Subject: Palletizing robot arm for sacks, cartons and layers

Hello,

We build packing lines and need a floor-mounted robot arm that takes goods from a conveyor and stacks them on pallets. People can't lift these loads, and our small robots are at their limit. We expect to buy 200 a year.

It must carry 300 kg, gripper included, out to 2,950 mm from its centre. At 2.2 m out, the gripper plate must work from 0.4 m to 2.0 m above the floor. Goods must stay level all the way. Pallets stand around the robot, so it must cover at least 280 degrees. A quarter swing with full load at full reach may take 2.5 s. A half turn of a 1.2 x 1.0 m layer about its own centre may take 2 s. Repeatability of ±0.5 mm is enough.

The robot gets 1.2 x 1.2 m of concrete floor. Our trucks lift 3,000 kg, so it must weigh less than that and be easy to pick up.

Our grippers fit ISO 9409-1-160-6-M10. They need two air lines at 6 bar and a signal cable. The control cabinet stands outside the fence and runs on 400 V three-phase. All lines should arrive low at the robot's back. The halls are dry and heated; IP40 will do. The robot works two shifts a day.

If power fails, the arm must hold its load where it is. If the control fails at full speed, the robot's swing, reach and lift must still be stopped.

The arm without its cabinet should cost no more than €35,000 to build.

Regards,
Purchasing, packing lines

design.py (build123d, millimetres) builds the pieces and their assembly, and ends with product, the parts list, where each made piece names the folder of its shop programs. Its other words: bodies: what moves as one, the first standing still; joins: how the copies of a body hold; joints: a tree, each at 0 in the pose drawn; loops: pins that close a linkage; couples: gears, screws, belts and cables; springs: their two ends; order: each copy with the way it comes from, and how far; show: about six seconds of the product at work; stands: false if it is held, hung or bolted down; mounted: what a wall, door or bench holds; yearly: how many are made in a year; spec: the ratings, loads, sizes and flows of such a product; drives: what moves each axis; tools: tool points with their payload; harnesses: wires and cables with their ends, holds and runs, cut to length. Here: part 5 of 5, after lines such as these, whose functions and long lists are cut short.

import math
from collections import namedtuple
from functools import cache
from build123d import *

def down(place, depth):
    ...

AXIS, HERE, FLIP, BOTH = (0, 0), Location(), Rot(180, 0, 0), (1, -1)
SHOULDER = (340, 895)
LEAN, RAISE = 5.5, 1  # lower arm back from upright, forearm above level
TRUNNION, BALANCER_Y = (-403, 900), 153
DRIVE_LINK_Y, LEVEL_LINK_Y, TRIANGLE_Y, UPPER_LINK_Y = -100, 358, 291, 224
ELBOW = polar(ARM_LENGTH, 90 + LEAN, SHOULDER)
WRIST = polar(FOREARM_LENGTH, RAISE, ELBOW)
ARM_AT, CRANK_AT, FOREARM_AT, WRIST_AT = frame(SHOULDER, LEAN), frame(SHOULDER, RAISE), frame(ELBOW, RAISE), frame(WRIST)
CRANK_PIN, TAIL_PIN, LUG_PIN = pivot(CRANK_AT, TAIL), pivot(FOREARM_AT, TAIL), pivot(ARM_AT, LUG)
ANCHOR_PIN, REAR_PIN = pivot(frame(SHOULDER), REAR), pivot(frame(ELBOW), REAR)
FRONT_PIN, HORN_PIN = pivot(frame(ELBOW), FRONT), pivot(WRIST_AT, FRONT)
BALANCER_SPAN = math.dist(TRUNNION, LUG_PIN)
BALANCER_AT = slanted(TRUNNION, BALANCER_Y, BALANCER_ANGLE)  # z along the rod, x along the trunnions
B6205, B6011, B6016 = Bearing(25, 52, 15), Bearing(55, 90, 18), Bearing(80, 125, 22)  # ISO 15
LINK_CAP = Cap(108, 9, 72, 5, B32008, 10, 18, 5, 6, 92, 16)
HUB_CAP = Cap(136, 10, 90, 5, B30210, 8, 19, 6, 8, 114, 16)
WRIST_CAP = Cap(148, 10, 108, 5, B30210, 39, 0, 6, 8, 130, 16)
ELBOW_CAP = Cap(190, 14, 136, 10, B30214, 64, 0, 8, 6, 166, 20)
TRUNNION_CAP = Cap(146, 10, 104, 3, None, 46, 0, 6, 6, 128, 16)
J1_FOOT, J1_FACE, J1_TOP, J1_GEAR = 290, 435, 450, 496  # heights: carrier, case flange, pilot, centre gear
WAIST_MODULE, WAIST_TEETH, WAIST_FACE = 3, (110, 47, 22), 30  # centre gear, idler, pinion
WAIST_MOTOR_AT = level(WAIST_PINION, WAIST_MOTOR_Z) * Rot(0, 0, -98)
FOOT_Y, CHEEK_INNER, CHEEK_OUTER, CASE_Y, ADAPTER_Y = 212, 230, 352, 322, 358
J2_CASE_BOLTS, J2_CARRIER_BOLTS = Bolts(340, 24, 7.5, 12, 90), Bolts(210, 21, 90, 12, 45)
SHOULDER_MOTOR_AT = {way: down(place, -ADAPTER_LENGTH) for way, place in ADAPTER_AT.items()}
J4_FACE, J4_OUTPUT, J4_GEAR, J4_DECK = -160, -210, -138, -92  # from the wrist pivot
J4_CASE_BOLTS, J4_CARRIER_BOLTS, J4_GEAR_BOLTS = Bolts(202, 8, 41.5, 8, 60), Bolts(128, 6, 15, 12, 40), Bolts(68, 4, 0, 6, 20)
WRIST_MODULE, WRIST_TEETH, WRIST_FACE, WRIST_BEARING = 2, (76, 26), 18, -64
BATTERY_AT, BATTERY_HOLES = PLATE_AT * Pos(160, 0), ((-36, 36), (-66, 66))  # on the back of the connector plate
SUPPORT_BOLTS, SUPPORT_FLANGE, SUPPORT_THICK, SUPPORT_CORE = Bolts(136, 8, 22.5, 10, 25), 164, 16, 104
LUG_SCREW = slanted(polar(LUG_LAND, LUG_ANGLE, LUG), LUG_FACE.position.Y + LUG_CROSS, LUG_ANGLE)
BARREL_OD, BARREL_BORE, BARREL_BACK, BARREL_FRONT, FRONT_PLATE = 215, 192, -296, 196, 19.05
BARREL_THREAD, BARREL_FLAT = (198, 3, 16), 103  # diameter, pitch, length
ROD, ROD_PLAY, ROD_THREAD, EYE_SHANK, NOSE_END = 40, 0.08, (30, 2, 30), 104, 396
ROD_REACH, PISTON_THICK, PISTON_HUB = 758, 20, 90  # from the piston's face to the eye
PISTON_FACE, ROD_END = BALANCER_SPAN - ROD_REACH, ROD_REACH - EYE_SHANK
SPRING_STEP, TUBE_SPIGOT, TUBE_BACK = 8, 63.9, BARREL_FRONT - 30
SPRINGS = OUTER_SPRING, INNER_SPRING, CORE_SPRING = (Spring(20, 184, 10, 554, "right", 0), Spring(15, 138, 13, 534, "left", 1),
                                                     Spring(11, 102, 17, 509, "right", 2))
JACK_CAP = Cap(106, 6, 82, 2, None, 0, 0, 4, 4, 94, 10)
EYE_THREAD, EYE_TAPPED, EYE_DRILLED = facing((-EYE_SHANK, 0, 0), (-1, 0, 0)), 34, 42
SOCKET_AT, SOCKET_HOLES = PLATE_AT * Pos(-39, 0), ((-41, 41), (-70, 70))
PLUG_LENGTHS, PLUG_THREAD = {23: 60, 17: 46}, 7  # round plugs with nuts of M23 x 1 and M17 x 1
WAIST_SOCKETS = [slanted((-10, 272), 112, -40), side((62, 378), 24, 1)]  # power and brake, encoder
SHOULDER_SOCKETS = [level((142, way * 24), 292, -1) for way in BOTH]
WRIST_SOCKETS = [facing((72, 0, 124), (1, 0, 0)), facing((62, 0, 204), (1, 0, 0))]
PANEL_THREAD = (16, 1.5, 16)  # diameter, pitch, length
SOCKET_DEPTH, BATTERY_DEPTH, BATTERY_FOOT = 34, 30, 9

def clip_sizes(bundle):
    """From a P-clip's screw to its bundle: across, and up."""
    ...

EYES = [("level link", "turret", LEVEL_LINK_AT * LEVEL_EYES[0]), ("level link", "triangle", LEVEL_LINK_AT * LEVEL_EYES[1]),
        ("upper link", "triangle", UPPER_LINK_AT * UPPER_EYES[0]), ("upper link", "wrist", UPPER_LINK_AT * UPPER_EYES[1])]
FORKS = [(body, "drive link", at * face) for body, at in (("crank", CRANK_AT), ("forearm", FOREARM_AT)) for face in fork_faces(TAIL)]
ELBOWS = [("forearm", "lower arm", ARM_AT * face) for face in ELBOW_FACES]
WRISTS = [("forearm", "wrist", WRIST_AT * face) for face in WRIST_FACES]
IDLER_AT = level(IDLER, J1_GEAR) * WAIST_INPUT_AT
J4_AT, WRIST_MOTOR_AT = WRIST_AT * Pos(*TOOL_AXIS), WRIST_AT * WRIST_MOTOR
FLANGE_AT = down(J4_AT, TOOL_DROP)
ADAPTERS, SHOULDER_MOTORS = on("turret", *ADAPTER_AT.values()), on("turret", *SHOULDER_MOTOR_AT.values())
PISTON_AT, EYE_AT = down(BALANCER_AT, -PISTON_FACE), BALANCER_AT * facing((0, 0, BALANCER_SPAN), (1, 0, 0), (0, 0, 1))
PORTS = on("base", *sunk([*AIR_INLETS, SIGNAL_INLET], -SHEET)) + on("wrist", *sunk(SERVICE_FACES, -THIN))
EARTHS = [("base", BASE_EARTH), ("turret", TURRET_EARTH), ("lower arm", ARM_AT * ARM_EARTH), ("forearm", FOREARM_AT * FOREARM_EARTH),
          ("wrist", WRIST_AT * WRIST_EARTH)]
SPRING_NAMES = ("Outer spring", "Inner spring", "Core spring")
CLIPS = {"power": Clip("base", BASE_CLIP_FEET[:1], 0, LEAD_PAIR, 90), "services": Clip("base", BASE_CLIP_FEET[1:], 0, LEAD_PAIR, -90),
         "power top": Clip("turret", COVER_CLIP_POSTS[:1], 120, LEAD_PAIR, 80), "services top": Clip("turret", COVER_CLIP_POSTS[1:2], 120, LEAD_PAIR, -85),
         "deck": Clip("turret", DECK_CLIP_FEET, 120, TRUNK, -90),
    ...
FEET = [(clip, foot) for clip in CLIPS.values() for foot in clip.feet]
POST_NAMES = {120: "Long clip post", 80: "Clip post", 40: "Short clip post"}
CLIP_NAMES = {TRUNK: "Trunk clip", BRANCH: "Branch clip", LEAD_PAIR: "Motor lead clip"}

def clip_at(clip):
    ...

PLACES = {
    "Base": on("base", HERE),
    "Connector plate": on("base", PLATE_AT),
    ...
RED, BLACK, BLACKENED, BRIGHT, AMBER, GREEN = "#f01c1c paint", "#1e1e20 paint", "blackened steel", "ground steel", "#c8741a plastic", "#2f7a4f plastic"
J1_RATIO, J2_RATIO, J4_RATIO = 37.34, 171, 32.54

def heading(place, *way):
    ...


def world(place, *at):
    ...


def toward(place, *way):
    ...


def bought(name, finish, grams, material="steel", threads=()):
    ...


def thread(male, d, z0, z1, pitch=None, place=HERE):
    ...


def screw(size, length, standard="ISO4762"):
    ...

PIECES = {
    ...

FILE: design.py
    "Motor screw": screw(12, 40),
    "Adapter screw": screw(*J2_CASE_BOLTS[3:]),
    "Foot screw": screw(12, 140),
    "Crank screw": screw(*J2_CARRIER_BOLTS[3:]),
    "Support screw": screw(*SUPPORT_BOLTS[3:]),
    "Elbow cap screw": screw(ELBOW_CAP.screw, ELBOW_CAP.screw_length),
    "Hub cap screw": screw(HUB_CAP.screw, HUB_CAP.screw_length),
    "Wrist cap screw": screw(WRIST_CAP.screw, WRIST_CAP.screw_length),
    "Trunnion screw": screw(TRUNNION_CAP.screw, TRUNNION_CAP.screw_length),
    "Link cap screw": screw(LINK_CAP.screw, LINK_CAP.screw_length),
    "Pin head screw": screw(5, 16),
    "Pin end screw": screw(10, 25),
    "Wrist case screw": screw(*J4_CASE_BOLTS[3:]),
    "Flange screw": screw(*J4_CARRIER_BOLTS[3:]),
    "Wrist gear screw": screw(*J4_GEAR_BOLTS[3:]),
    "Wrist motor screw": screw(8, 25),
    "Pointer screw": screw(4, 8),
    "Jack cover screw": screw(JACK_CAP.screw, JACK_CAP.screw_length),
    "Pad screw": screw(6, 12),
    "Buffer screw": screw(8, 16),
    "Waist buffer screw": screw(5, 12, "ISO7380"),
    "Plate screw": screw(5, 12, "ISO7380"),
    "Battery box screw": screw(5, 12, "ISO7380"),
    "Hatch screw": screw(5, 12, "ISO7380"),
    "Foot cover screw": screw(5, 12, "ISO7380"),
    "Under cover screw": screw(5, 12, "ISO7380"),
    "Side cover screw": screw(5, 12, "ISO7380"),
    "Bracket screw": screw(5, 10, "ISO7380"),
    "Hood screw": screw(5, 16, "ISO7380"),
    "Waist pinion bolt": screw(12, 110),
    "Shoulder pinion bolt": screw(12, 90),
    "Bonded washer": bought("bonded sealing washer M12, 12.7 x 18 x 1.5, steel with nbr lip", BRIGHT, 1.4),
    "Wrist pinion bolt": screw(8, 20),
    "Lug screw": screw(8, 80),
}
PIECES["Barrel"]["threads"] = [thread(False, BARREL_THREAD[0], BARREL_BACK, BARREL_BACK + BARREL_THREAD[2], BARREL_THREAD[1])]
PIECES["Rear cap"]["threads"] = [thread(True, BARREL_THREAD[0], 5, BARREL_THREAD[2], BARREL_THREAD[1])]
PIECES["Balancer rod"]["threads"] = [thread(True, ROD_THREAD[0], z + way * 5, z + way * ROD_THREAD[2], ROD_THREAD[1])
                                     for z, way in ((PISTON_HUB, -1), (ROD_END, 1))]
PIECES["Piston"]["threads"] = [thread(False, ROD_THREAD[0], PISTON_HUB, PISTON_HUB - 32, ROD_THREAD[1])]
PIECES["Rod eye"]["threads"] = [thread(False, ROD_THREAD[0], 0, -EYE_TAPPED, ROD_THREAD[1], EYE_THREAD)]


def copies(name, *numbers):
    return [f"{name}-{n}" for n in numbers or range(1, len(PLACES[name]) + 1)]


BODIES = {}
for piece_name, rows in PLACES.items():
    for copy_name, (body_name, _) in zip(copies(piece_name), rows):
        BODIES.setdefault(body_name, []).append(copy_name)


def joined(name, hosts, how="press"):
    return [[copy, host, how] for copy, host in zip(copies(name), hosts)]


def twice(names):
    return [name for name in names for _ in BOTH]


EYE_HOSTS, FORK_HOSTS = twice(["Level link-1", "Upper link-1"]), twice(["Crank-1", "Forearm-1"])
# Screws are class 12.9 and, like the rod's threads, set with thread locker, but for the plated earth screws, which go in dry; the gear cover,
# Seals, wrapped bushes and dowels are sold oversize, and drawn at their nominal size
JOINS = [  # the ring that a shim sets slides: the links' cups, the elbow's and the wrist's cones; the crank's and the pinion's outer rings float
    *joined("Pivot bearing cup", twice(["Triangle-1", "Forearm-1"])), *joined("Pinion bearing inner ring", ["Waist pinion-1"]),
    *joined("Cover dowel", twice(["Turret-1"])), *joined("Zero dowel", ["Tool flange-1"]),
    *joined("Link seal", EYE_HOSTS), *joined("Fork seal", FORK_HOSTS),
    *joined("Link bearing cone", twice(["Anchor pin-1", "Level pin-1", "Front pin-1", "Horn pin-1", *copies("Drive pin")])),
    *joined("Drive pin", twice(["Drive link-1"])),
    *joined("Pivot bearing cone", twice(["Hub shaft-1"])), *joined("Hub seal", ["Triangle-1"]),
    *[join for name in ("Elbow bearing cup", "Elbow seal", "Wrist seal") for join in joined(name, twice(["Forearm-1"]))],
    *joined("Crank bearing inner ring", ["Support shaft-1"]), *joined("Input seal", copies("Adapter")),
    *joined("Idler bearing outer ring", twice(["Idler gear-1"])), *joined("Idler pin", ["Turret-1"]),
    *joined("Cable tube", ["Waist reducer carrier-1"]), *joined("Cable tube seal", ["Gear cover-1"]),
    *joined("Tool tube", ["Wrist reducer carrier-1"]), *joined("Tool tube seal", ["Wrist housing-1"]),
    *joined("Long bush", twice(["Guide tube-1"])), *joined("Rod wiper", ["Guide tube-1"]),
    *joined("Eye bush", ["Rod eye-1"]), *joined("Trunnion bush", copies("Trunnion boss")),
    # MAG fillet welds on the balancer, TIG on the hoods
    *joined("Spring seat", ["Guide tube-1"], "weld"),
    *joined("Front plate", ["Barrel-1"], "weld"), *joined("Guide tube", ["Front plate-1"], "weld"), *joined("Trunnion boss", twice(["Barrel-1"]), "weld"),
    *joined("Hood end", copies("Hood"), "weld"), *joined("Plug box", copies("Hood"), "weld"), *joined("Blanking plug", twice(copies("Plug box")), "snap")]


# ---------------------------------------------------------------- motion
UP, DOWN, LEFT, RIGHT, AHEAD, BEHIND = [toward(HERE, *way) for way in ((0, 0, 1), (0, 0, -1), (0, 1, 0), (0, -1, 0), (1, 0, 0), (-1, 0, 0))]


def hinge(name, parent, child, at, axis=LEFT, span=None):
    return {"name": name, "type": "hinge", "on": parent, "moves": child, "at": at, "axis": list(axis), **({"range": span} if span else {})}


def at_y(at, y=0):
    return world(HERE, at[0], y, at[1])


# The controller keeps the arms 70 to 160 degrees apart; buffers meet at 24 and 167. Each range is given alone
JOINTS = [  # J2 and J3 count forward and downward; J3 is the forearm's angle to the floor
    hinge("J1", "base", "turret", [0, 0, J1_FACE - 60], UP, [-160, 160]),
    hinge("J2", "turret", "lower arm", at_y(SHOULDER, CHEEK_INNER + 60), span=[LEAN - 40, LEAN + 85]),
    hinge("J3", "turret", "crank", at_y(SHOULDER, -CHEEK_INNER - 60), span=[RAISE - 25, RAISE + 60]),
    hinge("elbow", "lower arm", "forearm", at_y(ELBOW)),
    hinge("wrist pivot", "forearm", "wrist", at_y(WRIST)),
    hinge("J4", "wrist", "flange", world(J4_AT, 0, 0, J4_FACE - 20), UP, [-360, 360]),
    hinge("crank pin", "crank", "drive link", at_y(CRANK_PIN, DRIVE_LINK_Y)),
    hinge("hub", "lower arm", "triangle", at_y(ELBOW, TRIANGLE_Y)),
    hinge("anchor", "turret", "level link", at_y(ANCHOR_PIN, LEVEL_LINK_Y)),
    hinge("front pin", "triangle", "upper link", at_y(FRONT_PIN, UPPER_LINK_Y)),
    hinge("trunnion", "turret", "barrel", world(BALANCER_AT)),
    {"name": "stroke", "type": "slide", "on": "barrel", "moves": "rod", "at": world(BALANCER_AT, 0, 0, NOSE_END - 20),
     "axis": toward(BALANCER_AT), "range": [round(NOSE_END + EYE_SHANK - BALANCER_SPAN), 140]},
    hinge("waist input", "turret", "waist input", [0, 0, J1_FACE - 10], UP),
    hinge("idler", "turret", "idler", world(IDLER_AT, 0, 0, B6205.width), UP),
    hinge("waist rotor", "turret", "waist rotor", world(WAIST_MOTOR_AT), UP),
    hinge("shoulder rotor", "turret", "shoulder rotor", world(SHOULDER_MOTOR_AT[1])),
    hinge("elbow rotor", "turret", "elbow rotor", world(SHOULDER_MOTOR_AT[-1])),
    hinge("wrist input", "wrist", "wrist input", world(J4_AT, 0, 0, J4_FACE - 5), UP),
    hinge("wrist rotor", "wrist", "wrist rotor", world(WRIST_MOTOR_AT), UP)]
LOOPS = [{"between": pair, "at": at_y(at, y), "axis": LEFT} for pair, at, y in (
    (["drive link", "forearm"], TAIL_PIN, DRIVE_LINK_Y), (["level link", "triangle"], REAR_PIN, LEVEL_LINK_Y),
    (["upper link", "wrist"], HORN_PIN, UPPER_LINK_Y), (["rod", "lower arm"], LUG_PIN, BALANCER_Y))]
COUPLES = [  # seen from its case, a reducer's carrier turns the way of its input; at J1 the case turns
    {"follows": "waist input", "drive": "J1", "ratio": -J1_RATIO, "between": ["Waist reducer input-1", "Waist reducer carrier-1"], "unit": True},
    {"follows": "idler", "drive": "waist input", "ratio": -WAIST_TEETH[0] / WAIST_TEETH[1], "between": ["Idler gear-1", "Centre gear-1"]},
    {"follows": "waist rotor", "drive": "idler", "ratio": -WAIST_TEETH[1] / WAIST_TEETH[2], "between": ["Waist pinion-1", "Idler gear-1"]},
    {"follows": "shoulder rotor", "drive": "J2", "ratio": J2_RATIO, "between": ["Shoulder reducer input-1", "Shoulder reducer carrier-1"], "unit": True},
    {"follows": "elbow rotor", "drive": "J3", "ratio": J2_RATIO, "between": ["Shoulder reducer input-2", "Shoulder reducer carrier-2"], "unit": True},
    {"follows": "wrist input", "drive": "J4", "ratio": J4_RATIO, "between": ["Wrist reducer input-1", "Wrist reducer carrier-1"], "unit": True},
    {"follows": "wrist rotor", "drive": "wrist input", "ratio": -WRIST_TEETH[0] / WRIST_TEETH[1], "between": ["Wrist pinion-1", "Wrist gear-1"]}]
# Holding 300 kg, J2 needs 4650 N m at most beyond what the balancer gives, and J3 4150; the links carry the forearm's and the wrist's
# moment past J2. Reaching full speed in 0.5 s adds 2800 on J2, 2100 on J3 and 8200 on J1 at full reach.
DRIVES = [  # the lesser of the reducer's rating and motor torque x ratio x 0.85
    {"joint": "J1", "by": ["Waist motor-1", "Motor rotor-1"], "rated": 4900, "peak": 12250, "speed": 53, "brake": True},
    {"joint": "J2", "by": ["Shoulder motor-1", "Motor rotor-2"], "rated": 5230, "peak": 13475, "speed": 63, "brake": True},
    {"joint": "J3", "by": ["Shoulder motor-2", "Motor rotor-3"], "rated": 5230, "peak": 13475, "speed": 63, "brake": True},
    {"joint": "J4", "by": ["Wrist motor-1", "Wrist rotor-1"], "rated": 490, "peak": 1225, "speed": 150, "brake": True}]


# ---------------------------------------------------------------- order of assembly
def bring(names, way, travel=300):
    return {"put": names, "from": list(way), "travel": travel}


def guide(name, *moves):
    """A copy that comes in by several straight moves, given from its place outward."""
    return {"put": [name], "path": [toward(HERE, *move) for move in moves]}


def fit(name, *numbers, way=1, travel=70):
    """Steps that put copies in against their own z (way 1) or along it."""
    steps = {}
    for n in numbers or range(1, len(PLACES[name]) + 1):
        steps.setdefault(tuple(toward(PLACES[name][n - 1][1], 0, 0, way)), []).append(f"{name}-{n}")
    return [bring(names, along, travel) for along, names in steps.items()]


def batch(k, count):
    return range(count * (k - 1) + 1, count * k + 1)


def group(name, first, *steps):
    return {"group": name, "steps": [{"put": first}, *steps]}


def both_rings(name, n, face):
    return bring([f"{name} bearing cup-{n}", f"{name} bearing cone-{n}"], toward(face), 70)


def fit_stub(axle, shim_name, n):
    return [group(axle.lower(), [axle], *fit(shim_name, n, way=-1)), bring([f"@{axle.lower()}"], toward(PLACES[shim_name][n - 1][1]), 130)]


def close_eye(k):
    face = EYES[k - 1][2]
    return [*fit("Link seal", k), *[both_rings("Link", n, face) for n in batch(k, 2)], *fit("Pin washer", k), *fit("Pin end screw", k),
            *fit("Link shim", k), *fit("Link cap", k), *fit("Link cap screw", *batch(k, LINK_CAP.count))]


def close_fork(k):
    return [*fit("Drive spacer", k), *fit("Fork seal", k), both_rings("Link", 8 + k, FORKS[k - 1][2]), *fit("Link shim", 4 + k),
            *fit("Link cap", 4 + k), *fit("Link cap screw", *batch(4 + k, LINK_CAP.count))]


def clip_copies(key):
    """The posts, the clip and the screws of one cable hold."""
    clip, before = CLIPS[key], list(CLIPS.values())[:list(CLIPS).index(key) + 1]
    alike = [c for c, _ in FEET if c.post == clip.post]
    return ([f"{POST_NAMES[clip.post]}-{n}" for n, c in enumerate(alike, 1) if c is clip and clip.post],
            f"{CLIP_NAMES[clip.bundle]}-{sum(c.bundle == clip.bundle for c in before)}",
            [f"Clip screw-{n}" for n, (c, _) in enumerate(FEET, 1) if c is clip])


def fit_posts(*keys):
    return [bring(clip_copies(key)[0], toward(CLIPS[key].feet[0]), 20) for key in keys]


UNDER_ARM = (600, 0, 0)  # out of the turret, between the saddle and the arm's foot
CLIP_WAYS = {"left": ((0, 0, 130), UNDER_ARM), "right": ((0, 0, 130), UNDER_ARM), "fork": ((0, -20, 0), heading(ARM_AT, 400, 0, 0), (0, -600, 0))}


def close_clip(key):
    _, clip, screws = clip_copies(key)
    way = toward(CLIPS[key].feet[0])
    return [bring([clip], way, 20), guide(*screws, *CLIP_WAYS[key]) if key in CLIP_WAYS else bring(screws, way, 20)]


def close_earths(name):
    return [guide(f"{name}-1", (0, 0, 30), (-300, 0, 0)), guide(f"{name}-2", (0, 0, 170), UNDER_ARM), *fit(name, 3, 4, travel=20),
            guide(f"{name}-5", (0, 0, 25), (40, 0, 0), (0, 0, 600))]


def reducer(name, n=1):
    return [f"{name} reducer {part}-{n}" for part in ("case", "carrier", "input")]


def big_motor(housing, n):
    return [housing, *[f"Motor {part}-{n}" for part in ("rotor", "brake", "encoder")]]


def shoulder_gearing(n, *between):
    out = toward(ADAPTERS[n - 1][1])
    return [group(f"reducer {n}", reducer("Shoulder", n)[:2], *fit("Carrier O-ring", n), *fit("Adapter O-ring", n),
                  *fit("Drain pipe", n), *fit("Grease plug", 11 + n)),
            bring([f"@reducer {n}"], out, 340), *between,
            group(f"adapter {n}", copies("Adapter", n), *fit("Input seal", n, way=-1), *fit("Grease plug", *batch(n + 1, 2), travel=30)),
            bring([f"@adapter {n}"], out),
            *fit("Adapter screw", *batch(n, J2_CASE_BOLTS.count), travel=130)]


def shoulder_motor(n):
    out = toward(ADAPTERS[n - 1][1])
    return [group(f"shoulder motor {n}", big_motor(f"Shoulder motor-{n}", n + 1), *fit("Shoulder reducer input", n, way=-1, travel=100),
                  *fit("Bonded washer", n), *fit("Shoulder pinion bolt", n, travel=130)),
            bring([f"@shoulder motor {n}"], out), *fit("Motor screw", *batch(n + 1, 4), travel=450)]


def motor_hood(n):
    return [group(f"hood {n}", copies("Hood", n), *fit("Hood end", n), *fit("Plug box", n, way=-1), *fit("Blanking plug", *batch(n, 2))),
            bring([f"@hood {n}"], toward(ADAPTERS[n - 1][1])), *fit("Hood lug", *batch(n, 2)), *fit("Hood screw", *batch(n, 4))]


ORDER = [
    {"put": ["Base-1"]}, *fit("Waist buffer"), *fit("Waist buffer screw"), *fit("Grease plug", 11),
    # J1
    group("waist reducer", reducer("Waist"), *fit("Cable tube", travel=320), *fit("Waist O-ring", travel=200),
          *fit("Inner foot O-ring"), *fit("Outer foot O-ring")),
    group("turret", ["Turret-1"], *fit("Idler pin"), *fit("Cover dowel"), *fit("Dog buffer"), *fit("Stop pad"), *fit("Pad screw", *range(1, 9)),
          bring(["@waist reducer"], DOWN), *fit("Waist case screw")),
    bring(["@turret"], UP), *fit("Waist carrier screw", travel=260),
    guide("Centre gear-1", (0, 0, 120), (0, -20, 700)), *fit("Centre gear screw"),
    group("idler", ["Idler gear-1"], *[bring([f"Idler bearing outer ring-{n}", f"Idler bearing inner ring-{n}"], DOWN, 60) for n in (2, 1)]),
    bring(["@idler"], UP), *fit("Idler spacer"), *fit("Gear cover", travel=700), *fit("Gear cover screw", travel=700),
    *fit("Cable tube seal", way=-1), *fit("Grease plug", 1, 2),
    *fit_posts("power top", "services top", "deck", "waist", "J1", "left", "right"), *fit("Buffer", 1), *fit("Buffer screw", 1),
    *fit("Anchor pin", travel=140), *fit("Pin head screw", *range(1, 7)),
    # J2 and J3; the case of J3's reducer is tightened last, where the crank's bearing has centred it
    group("arm", ["Lower arm-1"], *fit("Support shaft"), *fit("Support screw"),
          bring(["Crank bearing outer ring-1", "Crank bearing inner ring-1"], RIGHT, 60), bring(["Crank-1"], RIGHT, 200)),
    bring(["@arm"], UP, 700), *shoulder_gearing(1), *fit("Foot screw", travel=160), *shoulder_gearing(2, *fit("Crank screw", travel=110)),
    *fit_posts("J2", "J3", "foot", "hatch", "fork"), *fit("Buffer", 2, 3), *fit("Buffer screw", 2, 3), *shoulder_motor(1), *shoulder_motor(2),
    # elbow and drive link; the seals keep the cones in the forearm, and each stub axle brings its shim
    group("forearm", ["Forearm-1"], *fit_posts("root", "nose"), *fit("Grease plug", 14, 15, 16, 17, travel=20),
          *[both_rings("Elbow", n, ELBOWS[n - 1][2]) for n in (1, 2)], *fit("Elbow seal", way=-1),
          *[both_rings("Pivot", n + 2, WRISTS[n - 1][2]) for n in (1, 2)], *fit("Wrist seal", way=-1)),
    bring(["@forearm"], UP), *fit_stub("Hub shaft-1", "Elbow shim", 1), *fit_stub("Elbow pin-1", "Elbow shim", 2), *fit("Elbow cap screw"),
    bring(["Drive link-1"], toward(HERE, -0.6, 0, 0.8)), *fit("Drive pin", travel=160), *[step for k in range(1, 5) for step in close_fork(k)],
    group("pinion", ["Waist pinion-1"], bring(["Pinion bearing outer ring-1", "Pinion bearing inner ring-1"], UP, 130)),
    group("waist motor", big_motor("Waist motor-1", 1), bring(["@pinion"], DOWN, 100), *fit("Waist washer", way=-1), *fit("Waist pinion bolt", travel=130)),
    bring(["@waist motor"], UP), *fit("Motor screw", *batch(1, 4), travel=450),
    # wrist, built on a bench
    group("wrist reducer", reducer("Wrist"), *fit("Tool tube", travel=140), *fit("Wrist O-ring", travel=100), *fit("Wrist gear"), *fit("Wrist gear screw")),
    group("wrist motor", ["Wrist motor-1", "Wrist rotor-1", "Wrist brake-1", "Wrist encoder-1"], *fit("Wrist pinion", way=-1),
          *fit("Wrist washer", way=-1), *fit("Wrist pinion bolt")),
    group("services", ["Service bracket-1"], *fit("Air union", 3, 4), *fit("Signal socket", 2), *fit("Panel nut", 4, 5, 6)),
    group("wrist", ["Wrist housing-1"], bring(["@wrist reducer"], DOWN), *fit("Wrist case screw"),
          *fit("Drain O-ring"), *fit("Tool flange", way=-1), *fit("Flange screw"), *fit("Zero dowel"),
          *fit("Tool tube seal", way=-1), *fit("Grease plug", 7, 8, 9, 10),
          bring(["@services"], UP, 40), *fit("Bracket screw", travel=20),
          bring(["@wrist motor"], UP), *fit("Wrist motor screw", travel=260), *fit("Horn pad"), *fit("Pad screw", 9, 10), *fit_posts("wrist")),
    bring(["@wrist"], AHEAD), *fit_stub("Wrist pin-1", "Wrist shim", 1), *fit_stub("Wrist pin-2", "Wrist shim", 2), *fit("Wrist cap screw"),
    # levelling links; the triangle brings its seal and inner cone along, and a sleeve through its outer cup presses that cone on
    group("triangle", ["Triangle-1"], *fit("Pivot bearing cup", 1, 2), *fit("Pivot bearing cone", 1), *fit("Hub seal", way=-1)),
    bring(["@triangle"], LEFT, 90), *fit("Pivot bearing cone", 2), *fit("Hub shim"), *fit("Hub washer"),
    *fit("Pin end screw", 5), *fit("Hub cap"), *fit("Hub cap screw"),
    *fit("Level pin", travel=125), *fit("Pin head screw", *range(7, 13)), bring(["Level link-1"], LEFT, 90), *close_eye(1), *close_eye(2),
    bring(["Upper link-1"], UP), *fit("Front pin", travel=140), *fit("Horn pin", travel=140),
    *fit("Pin head screw", *range(13, 23)), *close_eye(3), *close_eye(4),
    # balancer: a press holds the piston while the eye is screwed on; a jack screw in the rear cap then brings the eye to the lug
    group("piston", ["Balancer rod-1"], *fit("Piston", way=-1), {"put": ["Guide band-1"], "in_place": "wound"}),
    group("rod eye", ["Rod eye-1"], *fit("Eye bush"), *fit("Grease nipple", 5)),
    group("guide", ["Front plate-1"], *fit("Guide tube"), *fit("Spring seat")),
    group("balancer", ["Barrel-1"], *fit("Trunnion boss"), bring(["@guide"], toward(BALANCER_AT), 70), *fit("Trunnion bush"),
          *fit("Long bush", 1, way=-1, travel=520), *fit("Long bush", 2), *fit("Rod wiper"), *fit("Grease nipple", 1, 2, 3, 4),
          *[step for name in SPRING_NAMES for step in fit(name, way=-1, travel=520)], bring(["@piston"], toward(BALANCER_AT, 0, 0, -1), 820),
          bring(["@rod eye"], toward(BALANCER_AT), 60), *fit("Rear cap", way=-1)),
    bring(["@balancer"], toward(BALANCER_AT, 0, 0, -1), 750), bring(copies("Thrust washer"), BEHIND, 130),
    *fit("Trunnion pin", travel=80), *fit("Trunnion screw", travel=30), *fit("Lug pin", travel=130),
    guide("Lug screw-1", heading(ARM_AT * LUG_SCREW, 0, 0, 95), (0, -80, 0), (0, 0, 500), (-900, 0, 0)), *fit("Jack cover"), *fit("Jack cover screw"),
    # the harness is drawn in, clamped and earthed through the openings; then covers and pointers
    *[step for key in CLIPS for step in close_clip(key)], *close_earths("Earth washer"), *close_earths("Earth screw"),
    group("connector plate", ["Connector plate-1"], *fit("Robot socket", way=-1), *fit("Plate screw", *range(7, 11)),
          *fit("Battery box"), *fit("Battery box screw"), *fit("Air union", 1, 2), *fit("Signal socket", 1), *fit("Panel nut", 1, 2, 3)),
    bring(["@connector plate"], BEHIND), *fit("Plate screw", *range(1, 7)), *motor_hood(1), *motor_hood(2),
    *fit("Wrist plug", travel=20), *fit("Wrist encoder plug", travel=20), *fit("Waist power plug", travel=20), *fit("Waist encoder plug", travel=20),
    *fit("Zero pointer", travel=20), *fit("Pointer screw", travel=20),
    *fit("Arm hatch"), *fit("Hatch screw"), *fit("Side cover"), *fit("Side cover screw"), *fit("Under cover"), *fit("Under cover screw"),
    *fit("Foot cover", travel=20), *fit("Foot cover screw", travel=20)]

# ---------------------------------------------------------------- wiring
# The cabinet is left out; all of this comes in at the connector plate:
#   400 V three-phase from one servo driver an axis, on the twelve 35 A contacts: J1, J2, J3 16 A (48 A peak) on 4 mm2, J4 7 A (21 A peak) on 1 mm2
#   24 V from each driver's brake output, 1.3 A (J4 0.8 A), on 10 A contacts and a pair in the motor's cable
#   5 V 0.15 A and RS-485 from each driver to its encoder, and 3.6 V from the battery box, which keeps the count of turns: three twisted pairs
#   in a screen, whose drain wire has a contact of its own at both ends
#   24 V 0.5 A and four signals for the tool, and two air lines, from the connector plate to the wrist
#   from the socket's earth bar a wire to each motor, and to base, turret, lower arm, forearm and wrist
# From the deck clamp on each motor has a jacketed, screened servo cable; its plug's gland grips jacket and screen.
# J1 twists the trunk over the 570 that stand along its axis, 280 degrees a metre each way. Such a cable bears 160, fine-stranded cores 650 and
# the thin signal cables 430. So inside base and turret the cores run without their jackets, each motor's twisted together, in one hose of tinned
# copper braid, which is clamped to the four screens and to the socket's earth bar. Signals and air pass J1 as a bundle of their own.
# Breakers and the drivers' overload limits in the cabinet guard motors and cables; the tool's 24 V has a 1 A fuse there.
# The stop buttons on cabinet and pendant open the drivers' contactor and the 24 V of the brakes, which close by their springs.
def end(copy, by, place, out=0, **more):
    return {"on": copy, "by": by, "at": world(place, 0, 0, out), "out": toward(place), "row": toward(place, 0, 1, 0), **more}


def hold(key):
    reach, high = clip_sizes(CLIPS[key].bundle)
    return {"by": clip_copies(key)[1], "at": world(clip_at(CLIPS[key]), -reach, 0, high), "along": toward(clip_at(CLIPS[key]), 0, 1, 0),
            "after": clip_copies(key)[1]}


def breakout(at, along):
    return {"at": world(HERE, *at), "along": toward(HERE, *along)}


def run(start, length, finish, *points, cover=None):
    via = [start, length, *[world(HERE, *at) for at in points], finish]
    return {"via": via, "cover": cover} if cover else via


def motor_cores(k, axis, mm2, amps, brake_amps):
    """Net, contact of the robot socket, pin of the M23 plug (5 + PE, whose leading earth contact is the third), colour, mm2 and amps."""
    phases = [(f"{axis} {net}", 3 * k + n, pin, colour, mm2, amps)
              for n, (net, pin, colour) in enumerate((("U", 1, "brown"), ("V", 2, "black"), ("W", 6, "grey")), 1)]
    brake = [(f"{axis} brake{pole}", 12 + 2 * k + n, 3 + n, colour, 1, brake_amps) for n, pole, colour in ((1, "+", "red"), (2, "-", "blue"))]
    return [*phases, ("PE", EARTH_BAR + k, 3, "green-yellow", mm2, 0), *brake]


def motor_wires(k, axis, *feed):
    cells = [[f"{axis} cell{pole}", f"battery.{2 * k + pin}", f"signals.{8 * k + 4 + pin}", f"AWG24 {colour}", 0.001]
             for pin, pole, colour in ((1, "+", "red"), (2, "-", "black"))]
    return cells + [[net, f"motors.{contact}", f"jackets.{6 * k + pin}", f"{mm2} mm2 {colour} PTFE 600 V", amps]
                    for net, contact, pin, colour, mm2, amps in motor_cores(k, axis, *feed)]


def motor_cable(k, axis, size, *loads):
    return {"kind": f"4x{size}+2x1 screened robot cable 600 V", "d": {4: 13, 1: 9.5}[size], "from": "jackets", "to": f"{axis} power",
            "cores": [[net, str(6 * k + pin), str(pin), f"{colour} {mm2} mm2", amps] for net, _, pin, colour, mm2, amps in motor_cores(k, axis, size, *loads)]}


def encoder_cable(k, axis):
    cores = (("5V", "red", 0.15), ("0V", "black", 0.15), ("D+", "blue", 0.02), ("D-", "violet", 0.02), ("cell+", "brown", 0.001), ("cell-", "white", 0.001),
             ("screen", "bare", 0))
    return {**SIGNAL_CABLE, "from": "signals", "to": f"{axis} encoder",
            "cores": [[f"{axis} {net}", str(8 * k + pin), str(pin), colour, load] for pin, (net, colour, load) in enumerate(cores, 1)]}


SIGNAL_CABLE, EARTH_BAR = {"kind": "3x2x0.2 screened robot cable", "d": 4.6}, 21  # the bar's first place
FEEDS = (("J1", 4, 16, 1.3), ("J2", 4, 16, 1.3), ("J3", 4, 16, 1.3), ("J4", 1, 7, 0.8))  # mm2 and amps of the motor, amps of the brake
MOTOR_PLUGS = list(enumerate(zip(("power", "encoder"), PLUG_LENGTHS, (6, 8))))
PORT_BACKS = [down(place, PANEL_THREAD[2]) * FLIP for _, place in PORTS]
HARNESS = {
    "name": "Robot harness", "after": "Jack cover screw-1",
    "ends": {
        "motors": end("Connector plate-1", "heavy-duty 29", SOCKET_AT * Pos(-18, 0) * FLIP, SOCKET_DEPTH, drawn="Robot socket-1", amps=35),
        "signals": end("Connector plate-1", "heavy-duty 32", SOCKET_AT * Pos(18, 0) * FLIP, SOCKET_DEPTH, drawn="Robot socket-1", amps=10),
        "battery": end("Battery box-1", "JST XH 8", BATTERY_AT * FLIP, BATTERY_DEPTH),
        "jackets": {"by": "strip", "body": "turret", **breakout((122, 0, hold("deck")["at"][2]), (1, 0, 0))},
        **{f"{body} earth": {"on": f"Earth screw-{n}", "by": "ring M6", "at": world(at), "out": toward(at, *way), "row": toward(at), "after": f"Earth screw-{n}"}
           for n, ((body, at), way) in enumerate(zip(EARTHS, ((1, 0, 0), (0, 1, 0), (0, 1, 0), (0, 1, 0), (1, 0, 0))), 1)},
        **{f"J1 {name}": end("Waist motor-1", f"M{d} {poles}", WAIST_MOTOR_AT * WAIST_SOCKETS[k], PLUG_LENGTHS[d], drawn=f"Waist {name} plug-1")
           for k, (name, d, poles) in MOTOR_PLUGS},
        **{f"J{n + 1} {name}": end(f"Shoulder motor-{n}", f"M{d} {poles}", at * SHOULDER_SOCKETS[k])
           for n, (_, at) in enumerate(SHOULDER_MOTORS, 1) for k, (name, d, poles) in MOTOR_PLUGS},
        **{f"J4 {name}": end("Wrist motor-1", f"M{d} {poles}", WRIST_MOTOR_AT * WRIST_SOCKETS[k], PLUG_LENGTHS[d],
                             drawn=("Wrist plug-1", "Wrist encoder plug-1")[k]) for k, (name, d, poles) in MOTOR_PLUGS},
        **{name: end(f"Air union-{n}", "fitting", PORT_BACKS[k])
           for n, (name, k) in enumerate((("air in 1", 0), ("air in 2", 1), ("air out 1", 3), ("air out 2", 4)), 1)},
        "signal in": end("Connector plate-1", "M12 6", PORT_BACKS[2], drawn="Signal socket-1", fitted_in_place=True),
        "signal out": end("Service bracket-1", "M12 6", PORT_BACKS[5], drawn="Signal socket-2", fitted_in_place=True)},
    "holds": {**{key: hold(key) for key in CLIPS}, "J1 split": breakout((-60, -397, 859), (-0.11, -0.76, -0.64))},
    "runs": [
        # slack lets the connector plate come away far enough to change the cells
        run("motors", 330, "power", (-440, 90, 190), (-380, -10, 130), cover="grey braid"),
        run("signals", 320, "services", (-440, 10, 210), (-380, -80, 140), cover="braid"),
        run("air in 1", 460, "services"), run("air in 2", 450, "services"), run("signal in", 440, "services"), run("battery", 340, "services", cover="sleeve"),
        run("base earth", 195, "power"), run("turret earth", 330, "deck"), run("lower arm earth", 130, "hatch"), run("forearm earth", 85, "nose"),
        run("wrist earth", 200, "wrist"),
        run("power", 935, "power top", (-160, -20, 80), (-40, 16, 115), (0, 20, 220), (-4, 22, 600), (16, 18, 680), cover="grey braid"),
        run("power top", 43, "jackets", cover="grey braid"), run("jackets", 24, "deck"),
        run("services", 930, "services top", (-160, -80, 80), (-40, -32, 115), (0, -20, 220), (-16, -24, 600), (0, -34, 680), cover="braid"),
        run("services top", 94, "deck", cover="braid"),
        run("deck", 475, "waist", (235, -25, 705), (250, -115, 660), (150, -150, 632), cover="sleeve"),
        run("waist", 230, "J1", (-14, -240, 626), cover="sleeve"), run("J1", 390, "J1 split", (-42, -500, 690), (-62, -480, 790), cover="ties"),
        run("J1 split", 61, "J1 power"), run("J1 split", 225, "J1 encoder", (-48, -375, 980)),
        *[found for way, key, axis in ((1, "left", "J2"), (-1, "right", "J3")) for found in (
            run("deck", 365, key, (240, way * 10, 680), (262, way * 55, 580), cover="sleeve"),
            run(key, 435, axis, (180, way * 240, 590), (175, way * 320, 665), cover="sleeve"),
            run(axis, 245, f"{axis} power"), run(axis, 260, f"{axis} encoder"))],
        run("deck", 460, "foot", (280, 0, 740), (352, -8, 880), cover="sleeve"),
        run("foot", 460, "hatch", cover="sleeve"), run("hatch", 482, "fork", cover="sleeve"),
        run("fork", 410, "root", (236, 10, 2100), (270, 10, 2215), cover="sleeve"), run("root", 815, "nose", (520, 8, 2262), (850, 4, 2200), cover="sleeve"),
        run("nose", 385, "wrist", (1380, -20, 2116), cover="sleeve"),
        run("wrist", 117, "J4 power"),
        *[run("wrist", length, name) for name, length in (("J4 encoder", 182), ("air out 1", 300), ("air out 2", 310), ("signal out", 310))]],
    "wires": [wire for k, feed in enumerate(FEEDS) for wire in motor_wires(k, *feed)]
    + [["PE", f"motors.{EARTH_BAR + len(FEEDS) + k}", f"{body} earth.1", f"{mm2} mm2 green-yellow flex"]
       for k, ((body, _), mm2) in enumerate(zip(EARTHS, (4, 4, 2.5, 2.5, 2.5)))],
    "cables": [
        *[motor_cable(k, *feed) for k, feed in enumerate(FEEDS)], *[encoder_cable(k, axis) for k, (axis, *_) in enumerate(FEEDS)],
        *[{"kind": "PU hose 8x5", "d": 8, "from": f"air in {n}", "to": f"air out {n}"} for n in (1, 2)],
        {**SIGNAL_CABLE, "from": "signal in", "to": "signal out",
         "cores": [[f"tool {net}", str(pin), str(pin), colour, 0.5] for pin, (net, colour) in
                   enumerate(zip(("24V", "0V", "in 1", "in 2", "out 1", "out 2"), ("brown", "blue", "white", "black", "grey", "pink")), 1)]}]}

product = {
    "name": "Four-axis palletizing robot, 300 kg",
    "yearly": 200,
    "pieces": PIECES, "bodies": BODIES, "joins": JOINS, "joints": JOINTS, "loops": LOOPS, "couples": COUPLES, "drives": DRIVES,
    "springs": [{"copy": f"{name}-1", "from": ["rod", world(PISTON_AT, 0, 0, spring.tier * SPRING_STEP)],
                 "to": ["barrel", world(BALANCER_AT, 0, 0, BARREL_FRONT - spring.tier * SPRING_STEP)]} for name, spring in zip(SPRING_NAMES, SPRINGS)],
    "tools": [{"on": "Tool flange-1", "at": world(FLANGE_AT), "payload_kg": 300}],
    "harnesses": [HARNESS], "order": ORDER,
    "show": [  # pick from the conveyor, lift, swing round, set down on the pallet, return
        {"move": {"J1": -40, "J2": 38, "J3": 38, "J4": 0}, "seconds": 1.2},
        {"move": {"J1": -40, "J2": 5, "J3": -8, "J4": 0}, "seconds": 1.2},
        {"move": {"J1": 50, "J2": 15, "J3": -8, "J4": 180}, "seconds": 2.3},
        {"move": {"J1": 50, "J2": 65, "J3": 30, "J4": 180}, "seconds": 1.2},
        {"move": {"J1": 0, "J2": 0, "J3": 0, "J4": 0}, "seconds": 1.7}],
    "stands": False, "mounted": ["Base-1"],  # anchored to the floor, inside a fence
    "spec": {"grams": 2550000, "volts": 400, "ip": 40, "mates": [["Tool flange-1", "PCD 160"]],
             "flows": [{"of": "air", "bar": 6, "in": world(PORTS[k][1], 0, 0, 15), "out": world(PORTS[k + 3][1], 0, 0, 15), "bore": 5} for k in (0, 1)]},
}
